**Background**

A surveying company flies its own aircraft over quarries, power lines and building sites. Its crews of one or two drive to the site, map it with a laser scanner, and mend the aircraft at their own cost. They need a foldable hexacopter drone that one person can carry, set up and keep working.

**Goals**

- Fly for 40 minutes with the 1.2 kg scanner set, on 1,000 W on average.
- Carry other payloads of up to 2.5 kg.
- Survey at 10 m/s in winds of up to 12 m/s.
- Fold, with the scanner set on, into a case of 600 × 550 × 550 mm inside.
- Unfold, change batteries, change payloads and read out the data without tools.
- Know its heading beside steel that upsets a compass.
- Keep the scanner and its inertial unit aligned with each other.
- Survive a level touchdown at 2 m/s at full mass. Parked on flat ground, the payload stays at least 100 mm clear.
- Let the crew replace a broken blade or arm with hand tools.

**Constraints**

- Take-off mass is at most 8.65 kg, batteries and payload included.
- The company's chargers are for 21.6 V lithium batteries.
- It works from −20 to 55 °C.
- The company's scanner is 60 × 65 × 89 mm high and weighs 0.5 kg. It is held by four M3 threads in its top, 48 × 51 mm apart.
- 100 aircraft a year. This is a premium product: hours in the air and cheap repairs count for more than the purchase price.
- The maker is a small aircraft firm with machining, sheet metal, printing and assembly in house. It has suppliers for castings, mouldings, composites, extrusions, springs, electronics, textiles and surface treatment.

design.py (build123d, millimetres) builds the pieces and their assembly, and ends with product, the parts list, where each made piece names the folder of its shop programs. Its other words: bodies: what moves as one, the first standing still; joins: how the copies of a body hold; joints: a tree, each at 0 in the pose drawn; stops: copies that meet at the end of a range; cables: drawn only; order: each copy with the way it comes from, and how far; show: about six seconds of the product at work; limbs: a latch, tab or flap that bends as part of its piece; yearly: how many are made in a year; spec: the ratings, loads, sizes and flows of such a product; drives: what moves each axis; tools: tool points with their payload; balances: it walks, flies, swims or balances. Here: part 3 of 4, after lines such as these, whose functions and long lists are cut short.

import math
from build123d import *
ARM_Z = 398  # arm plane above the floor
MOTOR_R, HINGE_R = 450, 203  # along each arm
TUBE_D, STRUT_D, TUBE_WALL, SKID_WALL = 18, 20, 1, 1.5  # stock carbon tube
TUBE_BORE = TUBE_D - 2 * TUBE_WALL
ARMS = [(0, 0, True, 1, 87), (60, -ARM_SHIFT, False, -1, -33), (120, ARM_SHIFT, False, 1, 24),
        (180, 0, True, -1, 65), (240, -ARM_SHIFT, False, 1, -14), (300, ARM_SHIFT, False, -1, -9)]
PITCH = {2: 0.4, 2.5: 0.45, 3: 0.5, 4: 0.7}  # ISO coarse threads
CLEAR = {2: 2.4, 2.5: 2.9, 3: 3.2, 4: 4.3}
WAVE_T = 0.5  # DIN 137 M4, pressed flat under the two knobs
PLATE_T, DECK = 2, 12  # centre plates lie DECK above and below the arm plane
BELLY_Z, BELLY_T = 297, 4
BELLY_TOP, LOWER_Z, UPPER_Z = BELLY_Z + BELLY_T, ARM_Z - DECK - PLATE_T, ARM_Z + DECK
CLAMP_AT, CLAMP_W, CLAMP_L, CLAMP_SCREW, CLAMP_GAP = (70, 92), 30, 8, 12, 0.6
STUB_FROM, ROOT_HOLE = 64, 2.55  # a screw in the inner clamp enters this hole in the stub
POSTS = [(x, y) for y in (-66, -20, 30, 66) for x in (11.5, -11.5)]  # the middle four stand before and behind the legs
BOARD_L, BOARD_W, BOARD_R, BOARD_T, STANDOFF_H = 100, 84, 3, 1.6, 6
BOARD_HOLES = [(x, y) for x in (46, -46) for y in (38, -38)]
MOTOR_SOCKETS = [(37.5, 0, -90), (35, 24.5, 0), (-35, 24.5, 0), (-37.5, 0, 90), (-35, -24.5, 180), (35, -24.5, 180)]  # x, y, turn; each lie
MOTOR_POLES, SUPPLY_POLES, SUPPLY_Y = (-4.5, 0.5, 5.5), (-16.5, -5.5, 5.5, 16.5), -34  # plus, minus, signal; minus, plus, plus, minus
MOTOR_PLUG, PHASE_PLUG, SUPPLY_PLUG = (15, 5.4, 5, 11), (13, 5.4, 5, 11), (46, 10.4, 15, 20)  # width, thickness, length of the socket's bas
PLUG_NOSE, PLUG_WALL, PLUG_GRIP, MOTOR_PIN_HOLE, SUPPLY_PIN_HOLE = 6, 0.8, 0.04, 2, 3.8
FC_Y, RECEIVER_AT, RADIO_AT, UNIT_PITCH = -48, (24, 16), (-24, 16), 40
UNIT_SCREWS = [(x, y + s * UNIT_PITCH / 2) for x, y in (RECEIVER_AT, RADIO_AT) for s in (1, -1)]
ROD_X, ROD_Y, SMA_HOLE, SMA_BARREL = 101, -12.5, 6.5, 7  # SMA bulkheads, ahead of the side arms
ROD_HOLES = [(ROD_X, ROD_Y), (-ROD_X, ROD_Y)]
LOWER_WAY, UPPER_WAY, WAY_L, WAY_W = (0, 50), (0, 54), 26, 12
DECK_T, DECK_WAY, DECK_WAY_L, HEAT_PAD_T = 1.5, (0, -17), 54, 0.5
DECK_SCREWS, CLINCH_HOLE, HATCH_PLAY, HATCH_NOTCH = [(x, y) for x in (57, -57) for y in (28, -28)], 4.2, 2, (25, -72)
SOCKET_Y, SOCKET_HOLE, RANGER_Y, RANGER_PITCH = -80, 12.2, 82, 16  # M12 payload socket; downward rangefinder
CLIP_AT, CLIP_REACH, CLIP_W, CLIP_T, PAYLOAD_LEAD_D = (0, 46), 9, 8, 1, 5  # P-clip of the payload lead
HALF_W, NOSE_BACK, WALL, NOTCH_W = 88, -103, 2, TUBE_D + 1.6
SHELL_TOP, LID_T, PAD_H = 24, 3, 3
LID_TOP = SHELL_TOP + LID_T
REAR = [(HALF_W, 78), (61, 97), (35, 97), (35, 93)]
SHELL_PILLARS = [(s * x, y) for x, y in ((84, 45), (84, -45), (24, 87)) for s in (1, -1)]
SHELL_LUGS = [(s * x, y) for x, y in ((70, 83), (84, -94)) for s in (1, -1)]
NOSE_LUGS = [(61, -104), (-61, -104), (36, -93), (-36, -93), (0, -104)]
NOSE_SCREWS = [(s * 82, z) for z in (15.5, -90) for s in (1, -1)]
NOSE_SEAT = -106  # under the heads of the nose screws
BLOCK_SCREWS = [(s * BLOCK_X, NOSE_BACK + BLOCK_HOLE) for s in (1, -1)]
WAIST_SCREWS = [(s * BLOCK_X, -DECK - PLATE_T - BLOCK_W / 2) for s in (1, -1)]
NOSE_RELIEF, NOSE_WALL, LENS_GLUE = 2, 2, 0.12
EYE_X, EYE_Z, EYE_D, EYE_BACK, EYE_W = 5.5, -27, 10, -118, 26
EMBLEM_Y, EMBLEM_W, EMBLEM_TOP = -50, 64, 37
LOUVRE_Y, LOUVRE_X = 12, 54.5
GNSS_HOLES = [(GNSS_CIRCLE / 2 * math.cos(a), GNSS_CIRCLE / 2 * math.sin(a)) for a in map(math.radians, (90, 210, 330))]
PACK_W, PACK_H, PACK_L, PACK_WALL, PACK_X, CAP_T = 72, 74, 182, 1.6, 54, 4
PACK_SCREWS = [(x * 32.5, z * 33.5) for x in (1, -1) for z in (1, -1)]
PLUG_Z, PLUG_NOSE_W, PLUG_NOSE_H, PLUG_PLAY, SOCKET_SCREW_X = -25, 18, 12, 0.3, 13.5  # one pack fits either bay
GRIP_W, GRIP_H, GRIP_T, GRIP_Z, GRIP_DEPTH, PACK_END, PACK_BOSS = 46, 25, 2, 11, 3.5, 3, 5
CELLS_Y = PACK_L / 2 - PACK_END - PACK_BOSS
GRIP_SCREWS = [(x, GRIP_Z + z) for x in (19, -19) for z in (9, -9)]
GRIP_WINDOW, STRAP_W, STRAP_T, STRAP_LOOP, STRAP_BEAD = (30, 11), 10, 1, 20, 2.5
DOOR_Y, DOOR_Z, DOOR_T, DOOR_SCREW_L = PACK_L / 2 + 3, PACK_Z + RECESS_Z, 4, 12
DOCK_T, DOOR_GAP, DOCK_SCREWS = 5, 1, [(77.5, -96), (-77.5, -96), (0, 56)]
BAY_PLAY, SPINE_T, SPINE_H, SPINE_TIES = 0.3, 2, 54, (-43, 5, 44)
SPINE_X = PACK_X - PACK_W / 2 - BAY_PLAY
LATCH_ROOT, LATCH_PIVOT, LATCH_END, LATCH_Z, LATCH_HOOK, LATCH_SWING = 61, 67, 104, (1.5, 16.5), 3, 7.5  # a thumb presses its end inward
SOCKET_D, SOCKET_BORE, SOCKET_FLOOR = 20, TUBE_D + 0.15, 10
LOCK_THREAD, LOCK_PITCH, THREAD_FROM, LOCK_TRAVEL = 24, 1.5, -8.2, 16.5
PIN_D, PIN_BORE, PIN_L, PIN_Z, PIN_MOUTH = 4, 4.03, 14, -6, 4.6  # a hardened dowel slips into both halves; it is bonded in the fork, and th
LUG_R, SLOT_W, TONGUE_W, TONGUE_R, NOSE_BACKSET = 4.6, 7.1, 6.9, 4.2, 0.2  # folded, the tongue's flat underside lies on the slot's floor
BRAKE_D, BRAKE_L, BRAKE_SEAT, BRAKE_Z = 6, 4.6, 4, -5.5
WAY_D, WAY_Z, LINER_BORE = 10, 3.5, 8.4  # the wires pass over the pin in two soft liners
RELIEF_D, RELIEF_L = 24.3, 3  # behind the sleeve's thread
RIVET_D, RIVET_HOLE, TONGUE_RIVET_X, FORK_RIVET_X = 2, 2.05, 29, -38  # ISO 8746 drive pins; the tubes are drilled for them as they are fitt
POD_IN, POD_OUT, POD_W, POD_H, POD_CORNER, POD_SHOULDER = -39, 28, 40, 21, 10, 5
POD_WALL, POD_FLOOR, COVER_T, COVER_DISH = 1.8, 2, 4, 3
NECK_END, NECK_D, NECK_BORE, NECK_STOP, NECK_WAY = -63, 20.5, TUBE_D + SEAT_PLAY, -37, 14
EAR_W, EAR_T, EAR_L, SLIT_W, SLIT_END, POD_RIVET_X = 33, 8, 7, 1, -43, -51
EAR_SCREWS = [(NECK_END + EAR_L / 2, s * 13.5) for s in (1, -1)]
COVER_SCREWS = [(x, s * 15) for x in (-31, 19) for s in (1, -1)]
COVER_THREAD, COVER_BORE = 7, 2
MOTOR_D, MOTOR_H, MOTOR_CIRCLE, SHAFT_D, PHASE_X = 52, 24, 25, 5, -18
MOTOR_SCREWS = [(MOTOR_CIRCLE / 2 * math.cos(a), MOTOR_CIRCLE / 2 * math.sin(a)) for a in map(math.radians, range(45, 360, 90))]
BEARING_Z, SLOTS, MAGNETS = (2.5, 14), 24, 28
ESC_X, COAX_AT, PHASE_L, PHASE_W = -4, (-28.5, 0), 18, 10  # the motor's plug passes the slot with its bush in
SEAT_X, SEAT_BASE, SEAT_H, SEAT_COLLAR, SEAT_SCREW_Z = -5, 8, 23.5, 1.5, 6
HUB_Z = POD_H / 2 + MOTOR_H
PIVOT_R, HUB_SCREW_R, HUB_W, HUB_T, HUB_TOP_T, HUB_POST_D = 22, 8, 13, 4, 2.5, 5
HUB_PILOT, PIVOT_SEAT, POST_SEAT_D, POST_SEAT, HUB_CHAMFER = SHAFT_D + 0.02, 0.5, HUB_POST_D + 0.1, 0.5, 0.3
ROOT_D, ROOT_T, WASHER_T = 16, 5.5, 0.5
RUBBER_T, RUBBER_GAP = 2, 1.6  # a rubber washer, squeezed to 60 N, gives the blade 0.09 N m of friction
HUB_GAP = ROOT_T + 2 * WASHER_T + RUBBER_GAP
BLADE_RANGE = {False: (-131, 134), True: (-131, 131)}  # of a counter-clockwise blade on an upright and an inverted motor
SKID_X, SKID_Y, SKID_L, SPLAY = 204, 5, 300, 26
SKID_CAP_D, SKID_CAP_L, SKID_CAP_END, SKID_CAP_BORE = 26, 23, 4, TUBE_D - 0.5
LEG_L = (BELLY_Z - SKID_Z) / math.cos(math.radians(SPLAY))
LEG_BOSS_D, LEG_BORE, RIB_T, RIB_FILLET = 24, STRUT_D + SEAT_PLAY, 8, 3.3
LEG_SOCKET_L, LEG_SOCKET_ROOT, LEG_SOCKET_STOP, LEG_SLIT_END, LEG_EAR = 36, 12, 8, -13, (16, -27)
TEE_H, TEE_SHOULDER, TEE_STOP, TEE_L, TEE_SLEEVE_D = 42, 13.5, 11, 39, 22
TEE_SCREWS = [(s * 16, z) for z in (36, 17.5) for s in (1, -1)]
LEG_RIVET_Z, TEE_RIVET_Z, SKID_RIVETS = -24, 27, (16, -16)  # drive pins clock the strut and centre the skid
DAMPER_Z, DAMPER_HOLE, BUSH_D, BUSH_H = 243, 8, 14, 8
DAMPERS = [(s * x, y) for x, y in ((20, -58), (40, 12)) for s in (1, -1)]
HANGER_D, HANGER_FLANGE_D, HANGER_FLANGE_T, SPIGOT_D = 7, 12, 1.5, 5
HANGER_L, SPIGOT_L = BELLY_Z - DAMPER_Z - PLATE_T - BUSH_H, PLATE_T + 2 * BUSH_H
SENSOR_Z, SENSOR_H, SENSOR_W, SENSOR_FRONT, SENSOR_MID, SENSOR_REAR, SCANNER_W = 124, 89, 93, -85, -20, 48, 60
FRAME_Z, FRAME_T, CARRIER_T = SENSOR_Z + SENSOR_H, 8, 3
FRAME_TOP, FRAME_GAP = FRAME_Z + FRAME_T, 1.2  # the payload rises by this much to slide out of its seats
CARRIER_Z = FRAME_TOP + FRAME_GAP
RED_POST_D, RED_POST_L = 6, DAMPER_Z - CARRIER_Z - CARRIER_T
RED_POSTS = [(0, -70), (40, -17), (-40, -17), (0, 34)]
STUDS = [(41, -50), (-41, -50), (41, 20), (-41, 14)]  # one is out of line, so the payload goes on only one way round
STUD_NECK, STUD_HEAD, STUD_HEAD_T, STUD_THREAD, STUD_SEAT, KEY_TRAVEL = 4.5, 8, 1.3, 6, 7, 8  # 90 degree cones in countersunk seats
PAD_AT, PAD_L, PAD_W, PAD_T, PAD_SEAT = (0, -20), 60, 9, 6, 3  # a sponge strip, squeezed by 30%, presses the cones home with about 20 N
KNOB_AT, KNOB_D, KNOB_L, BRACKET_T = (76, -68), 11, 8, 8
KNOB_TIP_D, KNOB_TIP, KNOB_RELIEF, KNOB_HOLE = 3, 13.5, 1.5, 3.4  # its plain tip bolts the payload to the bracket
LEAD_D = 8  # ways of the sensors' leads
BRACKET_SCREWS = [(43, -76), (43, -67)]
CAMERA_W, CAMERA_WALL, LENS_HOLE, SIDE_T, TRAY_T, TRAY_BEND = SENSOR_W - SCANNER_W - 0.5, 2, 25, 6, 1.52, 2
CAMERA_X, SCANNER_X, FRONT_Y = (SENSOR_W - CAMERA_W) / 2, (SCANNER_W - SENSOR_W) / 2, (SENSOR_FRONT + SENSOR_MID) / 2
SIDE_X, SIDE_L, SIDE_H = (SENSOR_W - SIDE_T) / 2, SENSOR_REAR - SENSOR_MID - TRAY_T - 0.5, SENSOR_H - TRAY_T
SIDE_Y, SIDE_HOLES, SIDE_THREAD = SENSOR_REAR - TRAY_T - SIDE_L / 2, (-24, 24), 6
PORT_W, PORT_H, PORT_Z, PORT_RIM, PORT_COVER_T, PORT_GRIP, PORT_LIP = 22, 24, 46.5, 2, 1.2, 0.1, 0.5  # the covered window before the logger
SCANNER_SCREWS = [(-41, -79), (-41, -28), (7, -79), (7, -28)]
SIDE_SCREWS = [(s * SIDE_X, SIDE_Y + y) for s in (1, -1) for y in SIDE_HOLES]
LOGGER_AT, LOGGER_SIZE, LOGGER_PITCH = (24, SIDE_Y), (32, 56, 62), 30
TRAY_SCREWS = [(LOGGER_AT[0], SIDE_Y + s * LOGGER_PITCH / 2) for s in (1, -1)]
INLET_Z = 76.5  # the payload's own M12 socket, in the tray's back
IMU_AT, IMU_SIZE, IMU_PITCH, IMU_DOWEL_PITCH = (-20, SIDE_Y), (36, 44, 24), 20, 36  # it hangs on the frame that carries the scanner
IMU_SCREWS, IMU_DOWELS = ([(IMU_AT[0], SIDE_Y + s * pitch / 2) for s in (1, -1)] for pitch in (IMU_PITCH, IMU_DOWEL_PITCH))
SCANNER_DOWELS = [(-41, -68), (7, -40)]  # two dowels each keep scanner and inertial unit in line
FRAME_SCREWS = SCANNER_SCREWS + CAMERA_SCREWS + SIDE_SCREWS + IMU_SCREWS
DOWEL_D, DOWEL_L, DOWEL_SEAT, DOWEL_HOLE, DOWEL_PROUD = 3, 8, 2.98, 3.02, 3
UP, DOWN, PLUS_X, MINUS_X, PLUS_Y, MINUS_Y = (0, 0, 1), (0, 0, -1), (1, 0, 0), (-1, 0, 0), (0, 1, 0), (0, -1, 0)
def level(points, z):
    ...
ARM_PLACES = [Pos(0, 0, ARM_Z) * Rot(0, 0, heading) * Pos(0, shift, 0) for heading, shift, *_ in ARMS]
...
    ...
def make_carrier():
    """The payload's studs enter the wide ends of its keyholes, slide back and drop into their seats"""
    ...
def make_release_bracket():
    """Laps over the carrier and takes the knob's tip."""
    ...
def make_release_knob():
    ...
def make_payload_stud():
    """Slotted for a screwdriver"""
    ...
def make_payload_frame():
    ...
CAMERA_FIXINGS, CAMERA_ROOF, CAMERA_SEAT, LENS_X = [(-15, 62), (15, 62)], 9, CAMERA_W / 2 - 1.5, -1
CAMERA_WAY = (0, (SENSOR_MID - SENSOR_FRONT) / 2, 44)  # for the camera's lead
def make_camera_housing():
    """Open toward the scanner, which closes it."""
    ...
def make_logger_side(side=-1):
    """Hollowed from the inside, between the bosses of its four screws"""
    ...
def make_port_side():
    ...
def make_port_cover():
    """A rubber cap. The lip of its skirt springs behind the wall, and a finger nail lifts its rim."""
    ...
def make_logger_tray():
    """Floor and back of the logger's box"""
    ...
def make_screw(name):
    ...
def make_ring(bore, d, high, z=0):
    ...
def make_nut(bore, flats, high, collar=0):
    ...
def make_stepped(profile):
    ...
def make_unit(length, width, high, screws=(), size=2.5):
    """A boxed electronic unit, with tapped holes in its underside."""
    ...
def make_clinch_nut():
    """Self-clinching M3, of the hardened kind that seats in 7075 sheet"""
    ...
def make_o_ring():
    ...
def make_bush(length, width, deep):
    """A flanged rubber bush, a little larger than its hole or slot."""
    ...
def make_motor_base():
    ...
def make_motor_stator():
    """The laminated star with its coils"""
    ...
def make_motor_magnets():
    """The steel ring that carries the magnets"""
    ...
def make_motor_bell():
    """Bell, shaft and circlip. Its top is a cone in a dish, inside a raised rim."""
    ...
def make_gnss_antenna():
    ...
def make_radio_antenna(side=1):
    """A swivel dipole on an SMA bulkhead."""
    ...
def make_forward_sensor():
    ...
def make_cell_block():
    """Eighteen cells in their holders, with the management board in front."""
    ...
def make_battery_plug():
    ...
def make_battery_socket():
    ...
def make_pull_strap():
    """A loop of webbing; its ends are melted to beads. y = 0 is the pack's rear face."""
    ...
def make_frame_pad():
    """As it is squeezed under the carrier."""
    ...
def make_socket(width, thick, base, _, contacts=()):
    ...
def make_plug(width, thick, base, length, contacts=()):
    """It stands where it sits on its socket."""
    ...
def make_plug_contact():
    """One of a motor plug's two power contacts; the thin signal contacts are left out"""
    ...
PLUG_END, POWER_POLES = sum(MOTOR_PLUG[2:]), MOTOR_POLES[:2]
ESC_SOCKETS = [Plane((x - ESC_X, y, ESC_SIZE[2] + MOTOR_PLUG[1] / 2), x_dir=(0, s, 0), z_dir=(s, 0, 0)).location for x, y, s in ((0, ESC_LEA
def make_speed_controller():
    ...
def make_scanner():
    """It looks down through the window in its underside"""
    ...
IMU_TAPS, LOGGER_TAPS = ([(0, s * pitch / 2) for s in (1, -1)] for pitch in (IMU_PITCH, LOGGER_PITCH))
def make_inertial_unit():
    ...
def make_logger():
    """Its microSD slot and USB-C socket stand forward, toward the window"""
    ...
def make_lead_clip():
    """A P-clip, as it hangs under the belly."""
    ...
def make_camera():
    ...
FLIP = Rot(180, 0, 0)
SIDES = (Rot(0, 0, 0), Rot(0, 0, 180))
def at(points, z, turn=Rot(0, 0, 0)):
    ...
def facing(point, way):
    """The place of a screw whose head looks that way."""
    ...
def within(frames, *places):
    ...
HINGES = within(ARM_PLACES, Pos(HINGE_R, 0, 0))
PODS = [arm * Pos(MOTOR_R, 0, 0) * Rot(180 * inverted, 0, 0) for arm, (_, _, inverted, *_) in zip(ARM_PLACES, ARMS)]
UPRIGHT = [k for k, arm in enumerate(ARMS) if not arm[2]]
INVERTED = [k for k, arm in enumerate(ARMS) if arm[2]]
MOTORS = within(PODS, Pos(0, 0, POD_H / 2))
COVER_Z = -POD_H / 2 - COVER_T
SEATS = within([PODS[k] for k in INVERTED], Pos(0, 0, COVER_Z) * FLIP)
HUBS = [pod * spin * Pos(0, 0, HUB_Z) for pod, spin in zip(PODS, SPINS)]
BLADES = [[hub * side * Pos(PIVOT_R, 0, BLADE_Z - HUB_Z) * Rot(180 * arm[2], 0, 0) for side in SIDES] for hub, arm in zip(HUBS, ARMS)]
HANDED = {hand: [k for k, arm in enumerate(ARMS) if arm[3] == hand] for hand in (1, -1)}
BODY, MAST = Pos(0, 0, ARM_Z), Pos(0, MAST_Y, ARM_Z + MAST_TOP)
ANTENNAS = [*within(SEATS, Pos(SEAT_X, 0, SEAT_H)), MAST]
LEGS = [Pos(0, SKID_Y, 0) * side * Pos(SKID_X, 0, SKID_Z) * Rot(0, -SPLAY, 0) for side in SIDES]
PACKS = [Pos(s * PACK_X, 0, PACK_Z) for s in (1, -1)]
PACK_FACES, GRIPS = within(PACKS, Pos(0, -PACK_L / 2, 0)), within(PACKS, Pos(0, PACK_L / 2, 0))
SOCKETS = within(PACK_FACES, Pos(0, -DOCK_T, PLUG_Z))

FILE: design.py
BOARD_Z, UPPER_TOP, DECK_Z = LOWER_Z + STANDOFF_H, UPPER_Z + PLATE_T, UPPER_Z + PLATE_T + DECK_T
BOARD_TOP, ESC_Z = BOARD_Z + BOARD_T, -POD_H / 2 - COVER_DISH
OUTPUTS = [Pos(x, y, BOARD_TOP) * Rot(0, 0, turn) for x, y, turn in MOTOR_SOCKETS]
INLET = Plane((0, SUPPLY_Y + 3, BOARD_TOP + SUPPLY_PLUG[1] / 2), x_dir=PLUS_X, z_dir=MINUS_Y).location
ESCS = within(PODS, Pos(ESC_X, 0, ESC_Z))
OUTLETS = within(OUTPUTS, Plane((0, -MOTOR_PLUG[2] / 2, MOTOR_PLUG[1] / 2), x_dir=PLUS_X, z_dir=PLUS_Y).location)
HARNESS_ENDS = OUTLETS + within(ESCS, ESC_SOCKETS[0])
LEAD_ENDS = [Pos(0, SOCKET_Y, BELLY_Z), Pos(LOGGER_AT[0], SENSOR_REAR, SENSOR_Z + INLET_Z) * Rot(90, 0, 0)]  # of the payload lead: under the belly, and on the payload
ARM_PINS = [place for hinge, pod in zip(HINGES, PODS) for place in (
    *(hinge * facing((x, s * SOCKET_D / 2, 0), (0, s, 0)) for x in (TONGUE_RIVET_X, FORK_RIVET_X) for s in (1, -1)),
    *(pod * facing((POD_RIVET_X, 0, s * NECK_D / 2), (0, 0, s)) for s in (-1, 1)))]
LEG_PINS = within(LEGS, facing((0, -LEG_BOSS_D / 2, LEG_L + LEG_RIVET_Z), MINUS_Y), facing((LEG_BOSS_D / 2, 0, TEE_RIVET_Z), PLUS_X),
                  *[facing((TEE_SLEEVE_D / 2, y, 0), PLUS_X) for y in SKID_RIVETS])
LAMPS = [Pos(s * 48, -115 + NOSE_RELIEF + NOSE_WALL + LENS_GLUE + 1.2, ARM_Z - 10) * Rot(0, 0, s * math.degrees(math.atan(0.2))) * Rot(-90, 0, 0) for s in (1, -1)]
LID_SCREWS = SHELL_PILLARS + SHELL_LUGS + NOSE_LUGS
NOSE_HOLES = [(x, ARM_Z + z) for x, z in NOSE_SCREWS]
SCREWS = {"Post screw": "ISO7380 M3x10", "Board screw": "ISO7380 M3x6", "Clamp screw": "ISO7380 M3x30", "Unit screw": "ISO7380 M2.5x6",
          "Shell screw": "ISO4762 M2x6", "Lid screw": "ISO4762 M2x6", "Nose screw": "ISO4762 M2x6", "Antenna screw": "ISO4762 M2.5x8",
          "Dock screw": "ISO7380 M3x8", "Socket screw": "TAPPING 2.2x6.5", "Pack screw": "TAPPING 2.2x9.5", "Ranger screw": "ISO7380 M2.5x8",
          "Motor screw": "ISO4762 M3x6", "Neck screw": "ISO4762 M2x8", "Cover screw": "ISO4762 M2x8", "Seat screw": "ISO4762 M2x16",
          "Hub screw": "ISO4762 M3x8", "Pivot screw": "ISO7380 M3x10", "Belly screw": "ISO10642 M3x10", "Pinch screw": "ISO4762 M2.5x8",
          "Mount screw": "ISO7380 M3x8", "Carrier screw": "ISO10642 M3x8", "Frame screw": "ISO10642 M3x12", "Tray screw": "ISO7380 M2.5x6",
          "Camera screw": "ISO7380 M2.5x6", "Grip screw": "TAPPING 2.2x6.5", "Deck screw": "ISO7380 M3x6", "Root screw": "ISO7380 M2.5x6",
          "Block screw": "ISO4762 M2x6", "Clip screw": "ISO7380 M3x6"}


def copies(piece, places):
    return [place * piece for place in places]


def screws(name, places):
    return copies(make_screw(SCREWS[name]), places)


if __name__ == "__main__":
    assembly = Compound(children=[
        Pos(0, 0, LOWER_Z) * make_lower_plate(),  # Lower plate-1
        Pos(0, 0, UPPER_Z) * make_upper_plate(),  # Upper plate-1
        Pos(0, 0, BELLY_Z) * make_belly_plate(),  # Belly plate-1
        *copies(make_root_clamp(), [arm * Pos(x, 0, 0) * turn for turn in (FLIP, Rot(0, 0, 0)) for arm in ARM_PLACES for x in CLAMP_AT]),  # Root clamp
        *screws("Clamp screw", at(CLAMP_HOLES, UPPER_TOP)),  # Clamp screw
        *copies(make_clinch_nut(), at(CLAMP_HOLES, LOWER_Z, FLIP)),  # Clamp nut
        *screws("Root screw", at(ROOT_HOLES, LOWER_Z, FLIP)),  # Root screw
        *copies(make_post(), at(POSTS, BELLY_TOP)),  # Post
        *screws("Post screw", at(POSTS, LOWER_Z + PLATE_T) + at(POSTS, BELLY_Z, FLIP)),  # Post screw
        Pos(0, 0, BOARD_Z) * make_power_board(),  # Power board-1
        *copies(make_ring(3, CLINCH_HOLE, STANDOFF_H), at(BOARD_HOLES, LOWER_Z)),  # Board standoff
        *screws("Board screw", at(BOARD_HOLES, BOARD_TOP)),  # Board screw
        *copies(make_socket(*MOTOR_PLUG, POWER_POLES), OUTLETS),  # Motor socket
        *copies(make_plug(*MOTOR_PLUG, POWER_POLES), HARNESS_ENDS),  # Motor plug
        *copies(make_plug_contact(), within(HARNESS_ENDS, *[Pos(x, 0, 0) for x in POWER_POLES])),  # Plug contact
        INLET * make_socket(*SUPPLY_PLUG),  # Supply socket-1
        INLET * make_plug(*SUPPLY_PLUG),  # Supply plug-1
        *copies(make_bush(WAY_L, WAY_W, PLATE_T + 0.5), [Pos(*xy, z) * Rot(0, 0, 90) for xy, z in ((LOWER_WAY, LOWER_Z + PLATE_T), (UPPER_WAY, UPPER_TOP))]),  # Plate bush
        *copies(make_clinch_nut(), at(DECK_SCREWS, UPPER_Z, FLIP)),  # Deck nut
        Pos(0, 0, UPPER_TOP) * make_avionics_deck(),  # Avionics deck-1
        *screws("Deck screw", at(DECK_SCREWS, DECK_Z)),  # Deck screw
        Pos(*DECK_WAY, DECK_Z) * Rot(0, 0, 90) * make_bush(DECK_WAY_L, WAY_W, DECK_T + 0.5),  # Deck bush-1
        Pos(0, FC_Y, DECK_Z) * make_unit(36, 36, 2),  # Controller pad-1
        Pos(0, FC_Y, DECK_Z + 2) * make_unit(44, 44, 15),  # Flight controller-1
        Pos(*RECEIVER_AT, DECK_Z) * make_unit(32, 50, 7, [(0, UNIT_PITCH / 2), (0, -UNIT_PITCH / 2)]),  # Heading receiver-1
        Pos(*RADIO_AT, DECK_Z) * make_unit(32, 50, HEAT_PAD_T, [(0, UNIT_PITCH / 2), (0, -UNIT_PITCH / 2)], CLEAR[2.5]),  # Thermal pad-1
        Pos(*RADIO_AT, DECK_Z + HEAT_PAD_T) * make_unit(32, 50, 7, [(0, UNIT_PITCH / 2), (0, -UNIT_PITCH / 2)]),  # Radio-1
        *screws("Unit screw", at(UNIT_SCREWS, UPPER_TOP, FLIP)),  # Unit screw
        Pos(ROD_X, ROD_Y, LOWER_Z) * make_radio_antenna(),  # Right rod antenna-1
        Pos(-ROD_X, ROD_Y, LOWER_Z) * make_radio_antenna(-1),  # Left rod antenna-1
        *copies(make_nut(6.35, 8, 1.8), at(ROD_HOLES, LOWER_Z + PLATE_T, Rot(0, 0, 30))),  # Antenna nut
        BODY * make_shell(),  # Shell-1
        *screws("Shell screw", at(SHELL_PILLARS, LOWER_Z, FLIP)),  # Shell screw
        facing((0, REAR[-1][1], ARM_Z), PLUS_Y) * make_stepped([(0, -14), (3.5, -14), (3.5, 0), (5, 0), (5, 1.5), (2.8, 1.5), (2.8, 3), (0, 3)]),  # Arming button-1
        facing((0, REAR[-1][1] - WALL, ARM_Z), MINUS_Y) * make_nut(7, 10, 2),  # Button nut-1
        BODY * make_nose(),  # Nose-1
        BODY * make_lamp_lens(),  # Right lamp lens-1
        BODY * make_lamp_lens_left(),  # Left lamp lens-1
        *copies(make_unit(24, 10, 2), LAMPS),  # Lamp
        Pos(0, EYE_BACK, ARM_Z + EYE_Z) * make_forward_sensor(),  # Forward sensor-1
        *copies(make_nose_block(), [Pos(x, NOSE_BACK, ARM_Z + z) for x, z in WAIST_SCREWS]),  # Nose block
        *screws("Block screw", at(BLOCK_SCREWS, LOWER_Z + PLATE_T)),  # Block screw
        *screws("Nose screw", [facing((x, NOSE_SEAT, ARM_Z + z), MINUS_Y) for x, z in NOSE_SCREWS + WAIST_SCREWS]),  # Nose screw
        BODY * make_lid(),  # Lid-1
        *copies(make_louvre(), [Pos(0, LOUVRE_Y, ARM_Z + LID_TOP - 1) * side * Pos(LOUVRE_X, 0, 0) for side in SIDES]),  # Louvre
        Pos(0, EMBLEM_Y, ARM_Z + LID_TOP) * make_emblem_panel(),  # Emblem panel-1
        *screws("Lid screw", at(LID_SCREWS, ARM_Z + LID_TOP)),  # Lid screw
        *copies(make_ring(2, 3, 3, -3), at(LID_SCREWS, ARM_Z + SHELL_TOP) + at(SHELL_PILLARS, ARM_Z - DECK, FLIP) + [facing((x, NOSE_BACK, z), MINUS_Y) for x, z in NOSE_HOLES]),  # Small insert
        *copies(make_gnss_antenna(), ANTENNAS),  # Satellite antenna
        *screws("Antenna screw", within(ANTENNAS, *at(GNSS_HOLES, -3, FLIP))),  # Antenna screw
        Pos(0, 0, BELLY_TOP) * make_battery_dock(),  # Battery dock-1
        *copies(make_ring(3, 4, 4, -4), at(DOCK_SCREWS, BELLY_TOP, FLIP)),  # Dock insert
        *screws("Dock screw", at(DOCK_SCREWS, BELLY_Z, FLIP)),  # Dock screw
        *copies(make_battery_socket(), SOCKETS),  # Battery socket
        *screws("Socket screw", within(SOCKETS, *[facing((s * SOCKET_SCREW_X, -2, 0), MINUS_Y) for s in (1, -1)])),  # Socket screw
        *copies(make_battery_case(), PACKS),  # Battery case
        *copies(make_cell_block(), within(PACKS, Pos(0, CELLS_Y, 0))),  # Cell block
        *copies(make_battery_cap(), PACK_FACES),  # Battery cap
        *copies(make_battery_plug(), within(PACK_FACES, Pos(0, 0, PLUG_Z))),  # Battery plug
        *screws("Pack screw", within(PACK_FACES, *[facing((x, 2, z), MINUS_Y) for x, z in PACK_SCREWS])),  # Pack screw
        *copies(make_battery_grip(), GRIPS),  # Battery grip
        *copies(make_pull_strap(), within(GRIPS, Pos(0, 0, GRIP_Z))),  # Pull strap
        *screws("Grip screw", within(PACKS, *[facing((x, PACK_L / 2, z), PLUS_Y) for x, z in GRIP_SCREWS])),  # Grip screw
        Pos(0, DOOR_Y, DOOR_Z) * make_battery_door(),  # Battery door-1
        facing((0, DOOR_Y - DOOR_GAP, DOOR_Z), PLUS_Y) * make_ring(4, 5, 6, -6),  # Door insert-1
        facing((0, DOOR_Y + DOOR_T + WAVE_T, DOOR_Z), PLUS_Y) * make_stepped([(0, -DOOR_SCREW_L), (2, -DOOR_SCREW_L), (2, 0), (4, 0), (4, 6), (8, 6), (8, 9.5), (0, 9.5)]),  # Door screw-1
        facing((0, DOOR_Y + 0.2, DOOR_Z), PLUS_Y) * make_ring(4, 8, 0.8),  # Retaining washer-1
        Pos(0, RANGER_Y, BELLY_Z) * FLIP * make_unit(26, 16, 12, [(RANGER_PITCH / 2, 0), (-RANGER_PITCH / 2, 0)]),  # Downward sensor-1
        *screws("Ranger screw", at(RANGER_HOLES, BELLY_TOP)),  # Ranger screw
        *copies(make_stepped([(0, -11), (6, -11), (6, -4), (8, -4), (8, 0), (6, 0), (6, 9), (0, 9)]), LEAD_ENDS),  # Payload socket
        *copies(make_stepped([(0, -16), (3.5, -16), (7.2, -8), (7.2, 6), (6, 6), (6, 0), (0, 0)]), within(LEAD_ENDS, Pos(0, 0, -11))),  # Payload plug
        *copies(make_nut(12, 14, 3), [end * Pos(0, 0, wall) for end, wall in zip(LEAD_ENDS, (BELLY_T, TRAY_T))]),  # Payload socket nut
        Pos(*CLIP_AT, BELLY_Z) * make_lead_clip(),  # Lead clip-1
        *screws("Clip screw", at([CLIP_AT], BELLY_Z - 2 * CLIP_T, FLIP)),  # Clip screw
        *copies(make_arm_stub(), within(ARM_PLACES, Pos(STUB_FROM, 0, 0))),  # Arm stub
        *copies(make_bush(TUBE_BORE, TUBE_BORE, 4), within(ARM_PLACES, facing((STUB_FROM, 0, 0), MINUS_X))),  # Stub bush
        *copies(make_hinge_fork(), HINGES),  # Hinge fork
        *copies(make_hinge_tongue(), HINGES),  # Hinge tongue

        *copies(make_stepped(post_profile(PIN_D, PIN_L)), within(HINGES, facing((0, -PIN_L / 2, PIN_Z), PLUS_Y))),  # Hinge pin
        *copies(make_ring(0, BRAKE_D + 0.1, BRAKE_L), within(HINGES, facing((-TONGUE_R - BRAKE_SEAT, 0, BRAKE_Z), PLUS_X))),  # Hinge brake
        *copies(make_ring(LINER_BORE, WAY_D + 0.2, SOCKET_FLOOR), within(HINGES, *[facing((0, 0, WAY_Z), heading) for heading in (MINUS_X, PLUS_X)])),  # Hinge liner
        *copies(make_lock_sleeve(), HINGES),  # Lock sleeve
        *copies(make_o_ring(), within(HINGES, facing((RING_X, 0, 0), PLUS_X))),  # Sleeve ring
        *copies(make_arm_tube(), within(PODS, Pos(TUBE_FROM - MOTOR_R, 0, 0))),  # Arm tube
        *copies(make_stepped([(0, -3), (RIVET_D / 2, -3), (RIVET_D / 2, 0), (1.75, 0), (1.4, 0.8), (0.7, 1.2), (0, 1.3)]), ARM_PINS + LEG_PINS),  # Drive pin
        *copies(make_pod(), PODS),  # Pod
        *screws("Neck screw", within(PODS, *at(EAR_SCREWS, -EAR_T / 2, FLIP))),  # Neck screw
        *copies(make_bush(PHASE_L, PHASE_W, POD_FLOOR - 0.2), within(MOTORS, Pos(PHASE_X, 0, -POD_FLOOR) * FLIP)),  # Phase bush
        *copies(make_bush(NECK_WAY, NECK_WAY, 2), within(PODS, facing((NECK_STOP, 0, 0), MINUS_X))),  # Neck bush
        *copies(make_pod_cover(), within(PODS, Pos(0, 0, COVER_Z))),  # Pod cover
        *copies(make_speed_controller(), ESCS),  # Speed controller
        *copies(make_plug(*PHASE_PLUG), within(ESCS, ESC_SOCKETS[1])),  # Phase plug
        *screws("Cover screw", within([PODS[k] for k in UPRIGHT], *at(COVER_SCREWS, COVER_Z + COVER_BORE, FLIP))),  # Cover screw
        *copies(make_antenna_seat(), SEATS),  # Antenna seat
        *screws("Seat screw", within(SEATS, *at(COVER_SCREWS, SEAT_SCREW_Z))),  # Seat screw
        *copies(make_motor_base(), MOTORS),  # Motor base
        *copies(make_motor_stator(), MOTORS),  # Motor stator
        *copies(make_ring(SHAFT_D + 0.04, 11, 5), within(MOTORS, *[Pos(0, 0, z) for z in BEARING_Z])),  # Motor bearing
        *copies(make_motor_magnets(), within(HUBS, Pos(0, 0, -MOTOR_H))),  # Motor magnets
        *copies(make_motor_bell(), within(HUBS, Pos(0, 0, -MOTOR_H))),  # Motor bell
        *screws("Motor screw", within(MOTORS, *at(MOTOR_SCREWS, -POD_FLOOR, FLIP))),  # Motor screw
        *copies(make_hub_base(), HUBS),  # Hub base
        *screws("Hub screw", within(HUBS, *at(HUB_SCREWS, HUB_T))),  # Hub screw
        *copies(make_ring(5.3, 10, WASHER_T), within(HUBS, *at(PIVOTS, HUB_T), *at(PIVOTS, HUB_T + WASHER_T + ROOT_T))),  # Blade washer
        *copies(make_ring(5.1, 10, RUBBER_T), within(HUBS, *at(PIVOTS, HUB_T + HUB_GAP - RUBBER_GAP))),  # Friction washer
        *copies(make_blade_ccw(), [place for k in HANDED[1] for place in BLADES[k]]),  # CCW blade
        *copies(make_blade_cw(), [place for k in HANDED[-1] for place in BLADES[k]]),  # CW blade
        *copies(make_hub_top(), within(HUBS, Pos(0, 0, HUB_T + HUB_GAP))),  # Hub top
        *screws("Pivot screw", within(HUBS, *at(PIVOTS, HUB_T + HUB_GAP + HUB_TOP_T - PIVOT_SEAT))),  # Pivot screw
        *copies(make_leg_socket(), within(LEGS, Pos(0, 0, LEG_L))),  # Leg socket
        *screws("Belly screw", at(LEG_HOLES + DAMPERS, BELLY_TOP)),  # Belly screw
        *copies(make_leg_strut(), within(LEGS, Pos(0, 0, TEE_STOP) * Rot(0, -90, 0))),  # Leg strut
        *copies(make_tee_joint(), LEGS),  # Tee joint
        *screws("Pinch screw", within(LEGS, facing((LEG_EAR[0], -RIB_T / 2, LEG_L + LEG_EAR[1]), MINUS_Y), *[facing((RIB_T / 2, y, z), PLUS_X) for y, z in TEE_SCREWS])),  # Pinch screw
        *copies(make_skid(), within(LEGS, Pos(0, -SKID_L / 2, 0) * Rot(0, 0, 90))),  # Skid
        *copies(make_skid_cap(), within(LEGS, *[facing((0, -s * (SKID_L / 2 + SKID_CAP_END), 0), (0, s, 0)) for s in (1, -1)])),  # Skid cap
        *copies(make_hanger(), at(DAMPERS, BELLY_Z - HANGER_L)),  # Hanger
        *copies(make_stepped([(SPIGOT_D / 2, -0.9), (DAMPER_HOLE / 2, -0.9), (DAMPER_HOLE / 2, 0), (BUSH_D / 2, 0), (BUSH_D / 2, BUSH_H - 1.5), (BUSH_D / 2 - 1.5, BUSH_H), (SPIGOT_D / 2, BUSH_H)]),
                at(DAMPERS, DAMPER_Z + PLATE_T) + at(DAMPERS, DAMPER_Z, FLIP)),  # Damper bush
        *copies(make_ring(3.2, 12, 0.8), at(DAMPERS, DAMPER_Z - BUSH_H, FLIP)),  # Damper washer
        Pos(0, 0, DAMPER_Z) * make_damper_plate(),  # Damper plate-1
        *screws("Mount screw", at(RED_POSTS, DAMPER_Z + PLATE_T) + at(DAMPERS, DAMPER_Z - BUSH_H - 0.8, FLIP)),  # Mount screw
        *copies(make_payload_post(), at(RED_POSTS, DAMPER_Z - RED_POST_L)),  # Payload post
        Pos(0, 0, CARRIER_Z) * make_carrier(),  # Carrier-1
        *screws("Carrier screw", at(RED_POSTS + BRACKET_SCREWS, CARRIER_Z, FLIP)),  # Carrier screw
        Pos(0, 0, CARRIER_Z) * make_release_bracket(),  # Release bracket-1
        Pos(*KNOB_AT, FRAME_Z - WAVE_T) * make_release_knob(),  # Release knob-1
        *copies(make_ring(4.3, 9, WAVE_T), [facing((*KNOB_AT, FRAME_Z), DOWN), facing((0, DOOR_Y + DOOR_T, DOOR_Z), PLUS_Y)]),  # Wave washer
        Pos(0, 0, FRAME_Z) * make_payload_frame(),  # Payload frame-1
        *copies(make_payload_stud(), at(STUDS, FRAME_TOP)),  # Payload stud
        Pos(*PAD_AT, FRAME_TOP - PAD_SEAT) * make_frame_pad(),  # Frame pad-1
        *screws("Frame screw", at(FRAME_SCREWS, FRAME_TOP)),  # Frame screw
        *copies(make_stepped(post_profile(DOWEL_D, DOWEL_L)), at(SCANNER_DOWELS + IMU_DOWELS, FRAME_Z - DOWEL_PROUD)),  # Sensor dowel
        Pos(SCANNER_X, FRONT_Y, SENSOR_Z) * make_scanner(),  # Scanner-1
        Pos(CAMERA_X, FRONT_Y, SENSOR_Z) * make_camera_housing(),  # Camera housing-1
        Pos(CAMERA_X, FRONT_Y, SENSOR_Z) * make_camera(),  # Camera-1
        *screws("Camera screw", [facing((SENSOR_W / 2, FRONT_Y + y, SENSOR_Z + z), PLUS_X) for y, z in CAMERA_FIXINGS]),  # Camera screw
        *copies(make_bush(LEAD_D, LEAD_D, 2.5), [Pos(CAMERA_X, FRONT_Y, SENSOR_Z) * facing(CAMERA_WAY, PLUS_Y), Pos(0, RANGER_Y, BELLY_TOP)]),  # Cable bush
        Pos(-SIDE_X, SIDE_Y, SENSOR_Z + TRAY_T) * make_logger_side(),  # Logger side-1
        Pos(SIDE_X, SIDE_Y, SENSOR_Z + TRAY_T) * make_port_side(),  # Port side-1
        Pos(SENSOR_W / 2, SIDE_Y, SENSOR_Z + TRAY_T + PORT_Z) * Plane.YZ.location * make_port_cover(),  # Port cover-1
        Pos(0, 0, SENSOR_Z) * make_logger_tray(),  # Logger tray-1
        Pos(*IMU_AT, FRAME_Z) * FLIP * make_inertial_unit(),  # Inertial unit-1
        Pos(*LOGGER_AT, SENSOR_Z + TRAY_T) * make_logger(),  # Logger-1
        *screws("Tray screw", at(SIDE_SCREWS + TRAY_SCREWS, SENSOR_Z, FLIP)),  # Tray screw
    ])


# ---------------------------------------------------------------- the product
def named(piece, *numbers):
    return [f"{piece}-{n}" for n in numbers]


def first(piece, last, start=1):
    return named(piece, *range(start, last + 1))


def share(piece, k, each=1):
    """The copies of a piece that belong to the k-th arm, leg or pack."""
    return first(piece, (k + 1) * each, k * each + 1)


def point(frame, *xyz):
    return [round(v, 3) for v in (frame * Pos(*xyz)).position]


def way(frame, direction):
    return [round(v, 6) for v in (frame * Pos(*direction)).position - frame.position]


def put(what, direction=None, travel=30, frame=Location()):
    step = {"put": [what] if isinstance(what, str) else what}
    return {**step, "from": way(frame, direction), "travel": travel} if direction else step


def group(name, steps, *arrival):
    return [{"group": name, "steps": steps}, put("@" + name, *arrival)]


def made(name, material, finish, **more):
    return {name: {"folder": name.lower().replace(" ", "_"), "material": material, "finish": finish, **more}}


def bought(name, what, finish=None, grams=None, **more):
    return {name: {"bought": what, **({"finish": finish} if finish else {}), **({"grams": grams} if grams else {}), **more}}


def carbon_tube(name, d, length, wall=TUBE_WALL):
    grams = math.pi * (d - wall) * wall * length * CARBON_DENSITY / 1000
    return bought(name, f"roll-wrapped carbon fibre tube {d} x {d - 2 * wall:g}, 3K twill, cut to {length:.0f}", CARBON, round(grams, 1))


def threads(starts, direction, d, depth, pitch=None, male=False):
    return [{"male": male, "d": d, "pitch": pitch or PITCH[d], "from": list(start), "to": [a + depth * b for a, b in zip(start, direction)]} for start in starts]


def blade_names(k):
    hand = ARMS[k][3]
    return share("CCW blade" if hand > 0 else "CW blade", HANDED[hand].index(k), 2)


def cover_screws(k):
    return share("Cover screw", UPRIGHT.index(k), 4) if k in UPRIGHT else share("Seat screw", INVERTED.index(k), 4)


def antenna_steps(n, frame):
    return [put(f"Satellite antenna-{n + 1}", UP, 20, frame), put(share("Antenna screw", n, 3), DOWN, 40, frame)]


ALLOY, STRONG_ALLOY, PRINT = "aluminium 6061-T6", "aluminium 7075-T6", "PA12"
CARBON, ANODISED, NYLON, RED, SILVER = "#1b1b1d plastic", "#131315 anodised aluminium", "#242426 plastic", "#d8202c plastic", "aluminium"
MOTOR = "outrunner motor 5008, 340 rpm/V, 22 V 600 W, 24N28P"
UNIT_THREADS = threads(level([(0, UNIT_PITCH / 2), (0, -UNIT_PITCH / 2)], 0), UP, 2.5, 5.5)
CARBON_DENSITY = 1.55  # such tube bears 600 MPa in bending
HARNESS_PLUG = "keyed crimp plug with removable contacts, 2 poles of 30 A and 2 signal poles, 60 V"
SMA_PITCH = 25.4 / 36
BRIGHT_SCREWS = ("Pivot screw", "Neck screw", "Pinch screw", "Pack screw", "Grip screw", "Tray screw", "Camera screw", "Hub screw", "Lid screw")
PIECES = {}
for piece in [
    carbon_tube("Arm stub", TUBE_D, STUB_L), carbon_tube("Arm tube", TUBE_D, TUBE_L), carbon_tube("Leg strut", STRUT_D, STRUT_L), carbon_tube("Skid", TUBE_D, SKID_L, SKID_WALL),
    *(made(n, ALLOY, ANODISED) for n in ("Upper plate", "Damper plate", "Carrier", "Avionics deck", "Nose block")),
    *(made(n, STRONG_ALLOY, ANODISED) for n in ("Lower plate", "Belly plate")),
    *(made(n, ALLOY, ANODISED) for n in ("Root clamp", "Post", "Pod", "Pod cover", "Hub top", "Leg socket", "Tee joint", "Hanger")), made("Hub base", STRONG_ALLOY, ANODISED),
    *(made(n, PRINT, NYLON) for n in ("Shell", "Nose", "Lid", "Emblem panel", "Antenna seat", "Battery case", "Battery cap", "Battery grip", "Battery dock", "Battery door")),
    *(made(n, "PETG", RED) for n in ("Right lamp lens", "Left lamp lens")), made("Louvre", PRINT, RED),
    *(made(n, "PA6-GF30", "#2b2b2d plastic") for n in ("CCW blade", "CW blade")),
    *(made(n, ALLOY, SILVER) for n in ("Camera housing", "Logger side", "Port side")),
    made("Hinge fork", STRONG_ALLOY, ANODISED, threads=threads([(THREAD_FROM, 0, 0)], PLUS_X, LOCK_THREAD, -THREAD_FROM, LOCK_PITCH, True)),
    made("Hinge tongue", STRONG_ALLOY, ANODISED),
    made("Lock sleeve", ALLOY, ANODISED, threads=threads([(LIP_END + RELIEF_L, 0, 0)], PLUS_X, LOCK_THREAD, THREAD_END - LIP_END - RELIEF_L, LOCK_PITCH)),
    made("Skid cap", "rubber EPDM", "black rubber"), made("Port cover", "rubber EPDM", "grey rubber"),
    made("Payload post", ALLOY, "#c8202c anodised aluminium"),
    made("Payload frame", ALLOY, SILVER, threads=threads(level(STUDS, 0), UP, 3, FRAME_T) + threads([(*KNOB_AT, 0)], UP, 4, FRAME_T)),
    made("Payload stud", "stainless steel 303", "stainless steel", threads=threads([(0, 0, 0)], DOWN, 3, STUD_THREAD, male=True)),
    made("Release bracket", ALLOY, SILVER),
    made("Release knob", "stainless steel 303", "stainless steel", threads=threads([(0, 0, KNOB_RELIEF)], UP, 4, FRAME_T + 0.5 - KNOB_RELIEF, male=True)),
    made("Logger tray", "aluminium 5052-H32", SILVER),
    made("Power board", "FR4", "green"),
    *(bought(n, size, "stainless steel" if n in BRIGHT_SCREWS else "blackened steel") for n, size in SCREWS.items()),
    bought("Wave washer", "DIN137 M4"), bought("Sensor dowel", f"ISO2338 {DOWEL_D}x{DOWEL_L}"), bought("Sleeve ring", "ORING 20x1"),
    bought("Hinge pin", f"hardened stainless dowel pin ISO 8734 C1, {PIN_D} m6 x {PIN_L}", "stainless steel", material="stainless steel 420"),
    bought("Hinge brake", f"polyurethane rubber cord {BRAKE_D} mm, 90 Shore A, cut to {BRAKE_L}", "black rubber", material="TPU"),
    bought("Thermal pad", f"silicone thermal pad 32 x 50 x {HEAT_PAD_T}, 3 W/m K", "grey rubber", material="silicone"),
    bought("Lead clip", f"nylon P-clip for {PAYLOAD_LEAD_D} mm cable", "black plastic", material="PA6"),
    bought("Blade washer", f"nylon shim washer 5.3 x 10 x {WASHER_T}", "black plastic", material="PA6"),
    bought("Friction washer", f"silicone rubber washer 5.1 x 10 x {RUBBER_T}, 50 Shore A", "black rubber", material="silicone"),
    bought("Small insert", "INSERT M2x3"), bought("Dock insert", "INSERT M3x4"), bought("Door insert", "INSERT M4x6"),
    bought("Drive pin", "round-head grooved pin ISO 8746 2 x 3", "blackened steel", material="stainless steel 304"),
    bought("Board standoff", f"STANDOFF M3x{STANDOFF_H}"), bought("Clamp nut", "CLINCH M3"), bought("Deck nut", "CLINCH M3"),
    bought("Retaining washer", "nylon retaining washer for M4, 8 x 0.8", "black plastic", material="PA6"),
    bought("Damper washer", "wide washer 3.2 x 12 x 0.8", "stainless steel", material="stainless steel 304"),
    bought("Damper bush", "flanged silicone gel bush 14 x 10, 6 N/mm", "black rubber", material="silicone"),
    bought("Controller pad", "self-adhesive damping pad 36 x 36 x 2", "dark grey plastic", material="foam"),
    bought("Door screw", "knurled thumb screw DIN 464 M4x12", "blackened steel", 8, threads=threads([(0, 0, 0)], DOWN, 4, DOOR_SCREW_L, male=True)),
    bought("Motor base", MOTOR, ANODISED, 22, threads=threads(level(MOTOR_SCREWS, 0), UP, 3, 4.5)),
    bought("Motor stator", MOTOR, "copper", 68), bought("Motor bearing", MOTOR, "steel", 2), bought("Motor magnets", MOTOR, "steel", 19),
    bought("Motor bell", MOTOR, ANODISED, 27, threads=threads(level(HUB_SCREWS, MOTOR_H), DOWN, 3, 4.4)),
    bought("Speed controller", "brushless speed controller 6S 40 A with its two sockets, on thermal tape", "#1d2f55 plastic", 22),
    bought("Motor socket", "keyed right-angle board socket, 2 poles of 30 A and 2 signal poles, 60 V", "#d9b21f plastic", 1.5),
    bought("Motor plug", HARNESS_PLUG, "#d9b21f plastic", 0.7), bought("Plug contact", HARNESS_PLUG, "brass", 0.4),
    bought("Phase plug", "keyed cable plug, 3 poles of 30 A, 60 V", "#d9b21f plastic", 1.5),
    bought("Supply socket", "keyed right-angle board socket, 4 blades of 80 A, 60 V", "black plastic", 14),
    bought("Supply plug", "keyed latching cable plug, 4 blades of 80 A, 60 V", "black plastic", 14),
    bought("Flight controller", "flight controller 5 V 2.5 W, with two supply inputs, three inertial sensors and barometer", "#e07a1f plastic", 45),
    bought("Heading receiver", "RTK heading receiver 5 V 1 W, three antenna inputs, time pulse and event input", "#2c5f3a plastic", 28, threads=UNIT_THREADS),
    bought("Radio", "2.4 GHz control and data radio 7 to 28 V 4 W", "dark grey paint", 40, threads=UNIT_THREADS),
    bought("Satellite antenna", "helical multi-band GNSS antenna, SMA", "#19191b plastic", 22, threads=threads(level(GNSS_HOLES, 0), UP, 2.5, 5.5)),
    *(bought(n, "2.4 GHz swivel dipole on an SMA bulkhead", "#19191b plastic", 16, threads=threads([(0, 0, 0)], UP, 6.35, PLATE_T + 2.4, SMA_PITCH, True))
      for n in ("Right rod antenna", "Left rod antenna")),
    bought("Antenna nut", "SMA nut 1/4-36", "brass", 0.4, threads=threads([(0, 0, 0)], UP, 6.35, 1.8, SMA_PITCH)),
    bought("Forward sensor", "laser rangefinder 5 V 0.4 W, forward", "#55585c plastic", 6),
    bought("Downward sensor", "laser rangefinder 5 V 0.4 W, downward", "black plastic", 8, threads=threads(level([(RANGER_PITCH / 2, 0), (-RANGER_PITCH / 2, 0)], 0), UP, 2.5, 5.5)),
    bought("Arming button", "latching two-pole push button with M7 bush, 30 V 0.5 A", "black plastic", 2, threads=threads([(0, 0, 0)], DOWN, 7, 14, 0.75, True)),
    bought("Button nut", "panel nut M7x0.75", "brass", 0.6, threads=threads([(0, 0, 0)], UP, 7, 2, 0.75)),
    bought("Cable bush", "cable bush for an 8 mm hole", "black rubber", material="silicone"),
    bought("Neck bush", "cable bush for a 14 mm hole", "black rubber", material="silicone"),
    bought("Stub bush", "tube-end bush for a 16 mm bore", "black rubber", material="silicone"),
    bought("Plate bush", "oval cable bush for a 26 x 12 slot", "black rubber", material="silicone"),
    bought("Deck bush", f"oval cable bush for a {DECK_WAY_L} x {WAY_W} slot", "black rubber", material="silicone"),
    bought("Hinge liner", f"silicone sleeve {WAY_D} x {LINER_BORE} x {SOCKET_FLOOR}", "black rubber", material="silicone"),
    bought("Frame pad", f"self-adhesive EPDM sponge strip {PAD_L - 1} x {PAD_W - 1} x {PAD_T}", "dark grey plastic", material="foam"),
    bought("Pull strap", f"pull loop of polyester webbing {STRAP_W} x {STRAP_T}", "#19191b plastic", material="webbing"),
    bought("Phase bush", f"oval cable bush for an {PHASE_L} x {PHASE_W} slot", "black rubber", material="silicone"),
    bought("Lamp", "self-adhesive LED module 12 V 0.3 W", "white plastic", 1),
    bought("Cell block", "lithium-ion block 6S3P of 21700 cells, 21.6 V 17.4 Ah, 50 A and 80 A for 10 s, with protection board that also limits the charging current, 80 A fuse and thermistor", "#3d6fb0 plastic", 1380),
    bought("Battery plug", "keyed blind-mate battery plug 60 V 90 A", "black plastic", 8),
    bought("Battery socket", "keyed blind-mate anti-spark battery socket 60 V 90 A", "#d9b21f plastic", 10),
    bought("Payload socket", "M12 panel socket, 12 poles, 30 V 1.5 A each", "#c8202c paint", 9, threads=threads([(0, 0, 0)], UP, 12, 9, 1, True) + threads([(0, 0, -4)], DOWN, 12, 7, 1, True)),
    bought("Payload plug", "moulded M12 cable plug, 12 poles, 30 V 1.5 A each", "#c8202c plastic", 10, threads=threads([(0, 0, 0)], UP, 12, 6, 1)),
    bought("Payload socket nut", "panel nut M12x1", "brass", 1.2, threads=threads([(0, 0, 0)], UP, 12, 3, 1)),
    bought("Scanner", "LiDAR scanner 12 V 9 W", "#d9dadb paint", 500, threads=threads([(x - SCANNER_X, y - FRONT_Y, SENSOR_H) for x, y in SCANNER_SCREWS], DOWN, 3, 6)),
    bought("Camera", "26 MP mapping camera 12 V 4 W, with lens", "black paint", 130, threads=threads([(CAMERA_SEAT, y, z) for y, z in CAMERA_FIXINGS], MINUS_X, 2.5, 5)),
    bought("Inertial unit", "survey inertial unit 5 V 1 W", "#b5492c paint", 60, threads=threads(level(IMU_TAPS, 0), UP, 3, 5.5)),
    bought("Logger", "logging computer 12 V 8 W, with microSD slot and USB-C socket", "dark grey paint", 140, threads=threads(level(LOGGER_TAPS, 0), UP, 2.5, 5.5)),
]:
    PIECES.update(piece)

BODIES, JOINS, JOINTS, STOPS, DRIVES, ARM_STEPS, PROPELLER_STEPS = {"frame": ["Lower plate-1"]}, [], [], [], [], [], []
UNLOCKED, STOWED, FOLDED, RUNNING = {}, {}, {}, {}

for k, (heading, _, inverted, hand, angle) in enumerate(ARMS):
    n, hinge, pod = k + 1, HINGES[k], PODS[k]
    stub, fork, tongue, pin, sleeve, ring, arm_tube, box, cover, esc, bush, base, stator, magnets, bell, hub, top = (f"{piece}-{n}" for piece in (
        "Arm stub", "Hinge fork", "Hinge tongue", "Hinge pin", "Lock sleeve", "Sleeve ring", "Arm tube", "Pod", "Pod cover", "Speed controller", "Phase bush",
        "Motor base", "Motor stator", "Motor magnets", "Motor bell", "Hub base", "Hub top"))
    blades, washers, rubbers, rivets, bearings = blade_names(k), share("Blade washer", k, 4), share("Friction washer", k, 2), share("Drive pin", k, 6), share("Motor bearing", k, 2)
    liners, brake, plugs = share("Hinge liner", k, 2), f"Hinge brake-{n}", [f"Motor plug-{len(ARMS) + n}", f"Phase plug-{n}"]
    contacts = share("Plug contact", len(ARMS) + k, 2)
    seat = INVERTED.index(k) if inverted else None
    BODIES[f"sleeve {n}"] = [sleeve, ring]
    BODIES[f"arm {n}"] = [tongue, arm_tube, box, cover, esc, bush, f"Neck bush-{n}", base, stator, *bearings, *rivets[:2], *rivets[4:], liners[1], *plugs, *contacts,
                          *share("Neck screw", k, 2), *share("Motor screw", k, 4), *cover_screws(k),
                          *([*share("Antenna seat", seat), *share("Satellite antenna", seat), *share("Antenna screw", seat, 3)] if inverted else [])]
    BODIES[f"rotor {n}"] = [bell, magnets, hub, top, *washers, *rubbers, *share("Hub screw", k, 2), *share("Pivot screw", k, 2)]
    JOINS += [[fork, stub, "glue"], [tongue, arm_tube, "glue"], [pin, fork, "glue"], [brake, fork, "press"], [box, arm_tube, "clamp"], [esc, cover, "glue"], [bush, box, "press"],
              [f"Stub bush-{n}", stub, "press"], [f"Neck bush-{n}", box, "press"],
              *([rivet, seat_of, "press"] for rivet, seat_of in zip(rivets, (tongue, tongue, fork, fork, box, box))), [liners[0], fork, "press"], [liners[1], tongue, "press"],
              *([plug, esc, "press"] for plug in plugs), [f"Motor socket-{n}", "Power board-1", "solder"], [f"Motor plug-{n}", f"Motor socket-{n}", "press"]]
    square = (heading - angle) % 180 - 90  # turns the hub square to the arm
    stow = {f"rotor {n}": hand * square}
    JOINTS += [{"name": f"rotor {n}", "type": "hinge", "on": f"arm {n}", "moves": f"rotor {n}", "at": point(pod, 0, 0, HUB_Z), "axis": [0, 0, hand]}]
    for i, letter in enumerate("ab"):
        name = f"blade {n}{letter}"
        BODIES[name] = [blades[i]]
        stow[name] = round((heading - angle - square - 180 * i) % 360 - 180)
        JOINTS += [{"name": name, "type": "hinge", "on": f"rotor {n}", "moves": name, "at": point(BLADES[k][i], 0, 0, 0), "axis": UP,
                    "range": sorted(hand * end for end in BLADE_RANGE[inverted]), "holds_by": [washers[2 + i], blades[i]]}]
    unlock = {f"lock {n}": 360 * LOCK_TRAVEL / LOCK_PITCH}
    JOINTS += [{"name": f"lock {n}", "type": "screw", "on": "frame", "moves": f"sleeve {n}", "at": point(hinge, 0, 0, 0), "axis": way(hinge, MINUS_X), "pitch": LOCK_PITCH,
                "range": [0, unlock[f"lock {n}"]], "comes_out": True, "holds_by": [ring, fork]},
               {"name": f"fold {n}", "type": "hinge", "on": "frame", "moves": f"arm {n}", "at": point(hinge, 0, 0, PIN_Z), "axis": way(hinge, PLUS_Y), "range": [0, 90],
                "after": {**unlock, **stow}, "holds_by": [sleeve, tongue]}]
    STOPS += [{"joint": f"fold {n}", "at": end, "between": [tongue, fork]} for end in (0, 90)]
    DRIVES += [{"joint": f"rotor {n}", "by": [stator, bell], "rated": 0.45, "peak": 0.7, "speed": 5800 * 6, "brake": False}]  # 14 N of thrust at 3,950 rpm, 30 N at 5,800
    UNLOCKED.update(unlock), STOWED.update(stow), FOLDED.update({f"fold {n}": 90}), RUNNING.update({f"rotor {n}": 1440})
    pod_steps = [put(box), put(bush, DOWN, 25, pod), put(f"Neck bush-{n}", MINUS_X, 30, pod),
                 put([base, stator, *bearings, magnets, bell], UP, 30, pod), put(share("Motor screw", k, 4), DOWN, 30, pod)]
    # The harness is threaded from the pod inward before its housings go on. The cover is then held by the pod, on the slack of the leads, and plugged in
    cover_steps = [*group(f"cover {n}", [put(cover), put(esc, UP, 20, pod), put([plugs[0], *contacts], MINUS_X, 10, pod), put(plugs[1], PLUS_X, 10, pod)], DOWN, 20, pod),
                   *(group(f"seat {n}", [put(share("Antenna seat", seat)), *antenna_steps(seat, SEATS[seat])], DOWN, 20, pod) if inverted else []),
                   put(cover_screws(k), DOWN, 40, pod)]
    ARM_STEPS += [*group(f"arm {n}", [
        put(fork), put([liners[0], brake], PLUS_X, 15, hinge), *group(f"tongue {n}", [put(tongue), put(liners[1], MINUS_X, 15, hinge)], PLUS_X, 20, hinge), put(pin, PLUS_Y, 25, hinge),
        *group(f"sleeve {n}", [put(sleeve), put(ring, MINUS_X, 10, hinge)], MINUS_X, 55, hinge), put(stub, MINUS_X, 35, hinge), put(arm_tube, PLUS_X, 35, hinge),
        put(rivets[0:4:2], PLUS_Y, 10, hinge), put(rivets[1:4:2], MINUS_Y, 10, hinge),
        *group(f"pod {n}", pod_steps, PLUS_X, 30, pod), put([rivets[4], *share("Neck screw", k, 2)], DOWN, 15, pod), put(rivets[5], UP, 15, pod), *cover_steps], PLUS_X, 80, hinge),
        put(f"Root screw-{n}", DOWN, 15), put(f"Stub bush-{n}", MINUS_X, 10, hinge)]
    PROPELLER_STEPS += [put(hub, UP, 15, pod), put([*share("Hub screw", k, 2), *washers[:2]], UP, 15, pod), put(blades, UP, 15, pod), put(washers[2:], UP, 15, pod),
                        put(rubbers, UP, 15, pod), put(top, UP, 15, pod), put(share("Pivot screw", k, 2), UP, 15, pod)]

LEG_STEPS, PACK_STEPS, LIMBS = [], [], []
for k, (leg, s) in enumerate(zip(LEGS, (1, -1))):
    socket, strut, tee, skid, case, cells, cap, plug, grip, strap = (f"{piece}-{k + 1}" for piece in (
        "Leg socket", "Leg strut", "Tee joint", "Skid", "Battery case", "Cell block", "Battery cap", "Battery plug", "Battery grip", "Pull strap"))
    caps, pinch, rivets = share("Skid cap", k, 2), share("Pinch screw", k, 5), first("Drive pin", len(ARM_PINS) + 4 * k + 4, len(ARM_PINS) + 4 * k + 1)
    JOINS += [[socket, strut, "clamp"], [tee, strut, "clamp"], [tee, skid, "glue"], *([c, skid, "press"] for c in caps), [cells, case, "glue"], [plug, cap, "glue"],
              [rivets[0], socket, "press"], *([rivet, tee, "press"] for rivet in rivets[1:]), [case, "Belly plate-1", "rests"]]
    LEG_STEPS += group(f"leg {k + 1}", [put(tee), put(skid, PLUS_Y, 175, leg), put(strut, UP, 35, leg), put([*rivets[1:], *pinch[1:]], PLUS_X, 15, leg), put(caps[0], MINUS_Y, 25, leg),
                                        put(caps[1], PLUS_Y, 25, leg), put(socket, UP, 35, leg), put([rivets[0], pinch[0]], MINUS_Y, 15, leg)], DOWN, 20)
    PACK_STEPS += group(f"battery {k + 1}", [put(case), put(cells, MINUS_Y, 180), *group(f"battery cap {k + 1}", [put(cap), put(plug, PLUS_Y, 20)], MINUS_Y, 20),
                                             put(share("Pack screw", k, 4), MINUS_Y, 15), *group(f"grip {k + 1}", [put(grip), put(strap, MINUS_Y, 25)], PLUS_Y, 15),
                                             put(share("Grip screw", k, 4), PLUS_Y, 15)], PLUS_Y, 200)
    reach = sorted(s * x for x in (SPINE_X - SPINE_T - 0.1, SPINE_X + LATCH_HOOK + 0.1))
    LIMBS += [{"name": f"latch {k + 1}", "of": "Battery dock-1", "box": [[reach[0], LATCH_PIVOT, LATCH_Z[0] - 0.5], [reach[1], LATCH_END + 1, LATCH_Z[1] + 0.5]],
               "at": [s * (SPINE_X - SPINE_T / 2), LATCH_PIVOT, BELLY_TOP + sum(LATCH_Z) / 2], "axis": [0, 0, s], "range": [0, LATCH_SWING]}]

INSERTS = {"shell top": first("Small insert", 10), "nose": first("Small insert", 15, 11), "shell foot": first("Small insert", 21, 16),
           "shell front": first("Small insert", 23, 22), "dock": first("Small insert", 25, 24)}
# The knurled inserts are melted in
JOINS += [*([insert, {"nose": "Nose-1", "dock": "Battery dock-1"}.get(where, "Shell-1"), "press"] for where, names in INSERTS.items() for insert in names),
          *([insert, "Battery dock-1", "press"] for insert in [*first("Dock insert", 3), "Door insert-1"]),
          *([part, "Lid-1", "glue"] for part in ("Louvre-1", "Louvre-2", "Emblem panel-1")),
          *([part, "Nose-1", "glue"] for part in ("Right lamp lens-1", "Left lamp lens-1", "Forward sensor-1")),
          ["Lamp-1", "Right lamp lens-1", "glue"], ["Lamp-2", "Left lamp lens-1", "glue"],
          *([dowel, "Payload frame-1", "press"] for dowel in first("Sensor dowel", 4)), ["Port cover-1", "Port side-1", "press"], ["Cable bush-1", "Camera housing-1", "press"],
          ["Cable bush-2", "Belly plate-1", "press"], ["Deck bush-1", "Avionics deck-1", "press"], ["Plate bush-1", "Lower plate-1", "press"], ["Plate bush-2", "Upper plate-1", "press"],
          *([nut, "Upper plate-1", "press"] for nut in first("Deck nut", 4)), *([nut, "Lower plate-1", "press"] for nut in first("Clamp nut", 24) + first("Board standoff", 4)),
          ["Supply socket-1", "Power board-1", "solder"], ["Supply plug-1", "Supply socket-1", "press"], ["Frame pad-1", "Payload frame-1", "glue"],
          ["Controller pad-1", "Avionics deck-1", "glue"], ["Flight controller-1", "Controller pad-1", "glue"]]

ORDER = [
    put("Lower plate-1"), put(first("Clamp nut", 24) + first("Board standoff", 4), DOWN), put("Plate bush-1", UP), put(first("Post", 8), DOWN), put(first("Post screw", 8), UP),
    put(first("Nose block", 2), DOWN), put(first("Block screw", 2), UP), put(["Right rod antenna-1", "Left rod antenna-1"], DOWN), put(first("Antenna nut", 2), UP), put(first("Root clamp", 12), UP),
    *group("upper plate", [put("Upper plate-1"), put(first("Deck nut", 4), DOWN), put("Plate bush-2", UP), put(first("Clamp screw", 24), UP, 45),
                           put(first("Root clamp", 24, 13), DOWN)], UP, 45),
    *ARM_STEPS,  # the clamp screws are tightened when each stub has its root screw
    *group("board", [put("Power board-1"), put([*first("Motor socket", 6), "Supply socket-1"], UP)], UP),
    put(first("Board screw", 4), UP), put("Supply plug-1", MINUS_Y, 8),
    *({"put": [f"Motor plug-{k + 1}", *share("Plug contact", k, 2)], "path": [way(output, move) for move in ((0, PLUG_NOSE + 0.5, 0), (0, 0, 8), (0, -10, 0), (0, 0, 40))]}
      for k, output in enumerate(OUTPUTS)),
    *group("deck", [put("Avionics deck-1"), put(["Heading receiver-1", "Thermal pad-1", "Controller pad-1", "Deck bush-1"], UP), put(["Radio-1", "Flight controller-1"], UP),
                    put(first("Unit screw", 4), DOWN)], UP),
    put(first("Deck screw", 4), UP),
    *group("shell", [put("Shell-1"), put(INSERTS["shell top"], UP), put(INSERTS["shell foot"], DOWN), put(INSERTS["shell front"], MINUS_Y), put("Arming button-1", PLUS_Y),
                     put("Button nut-1", MINUS_Y, 15)], UP, 60),
    put(first("Shell screw", 6), DOWN),
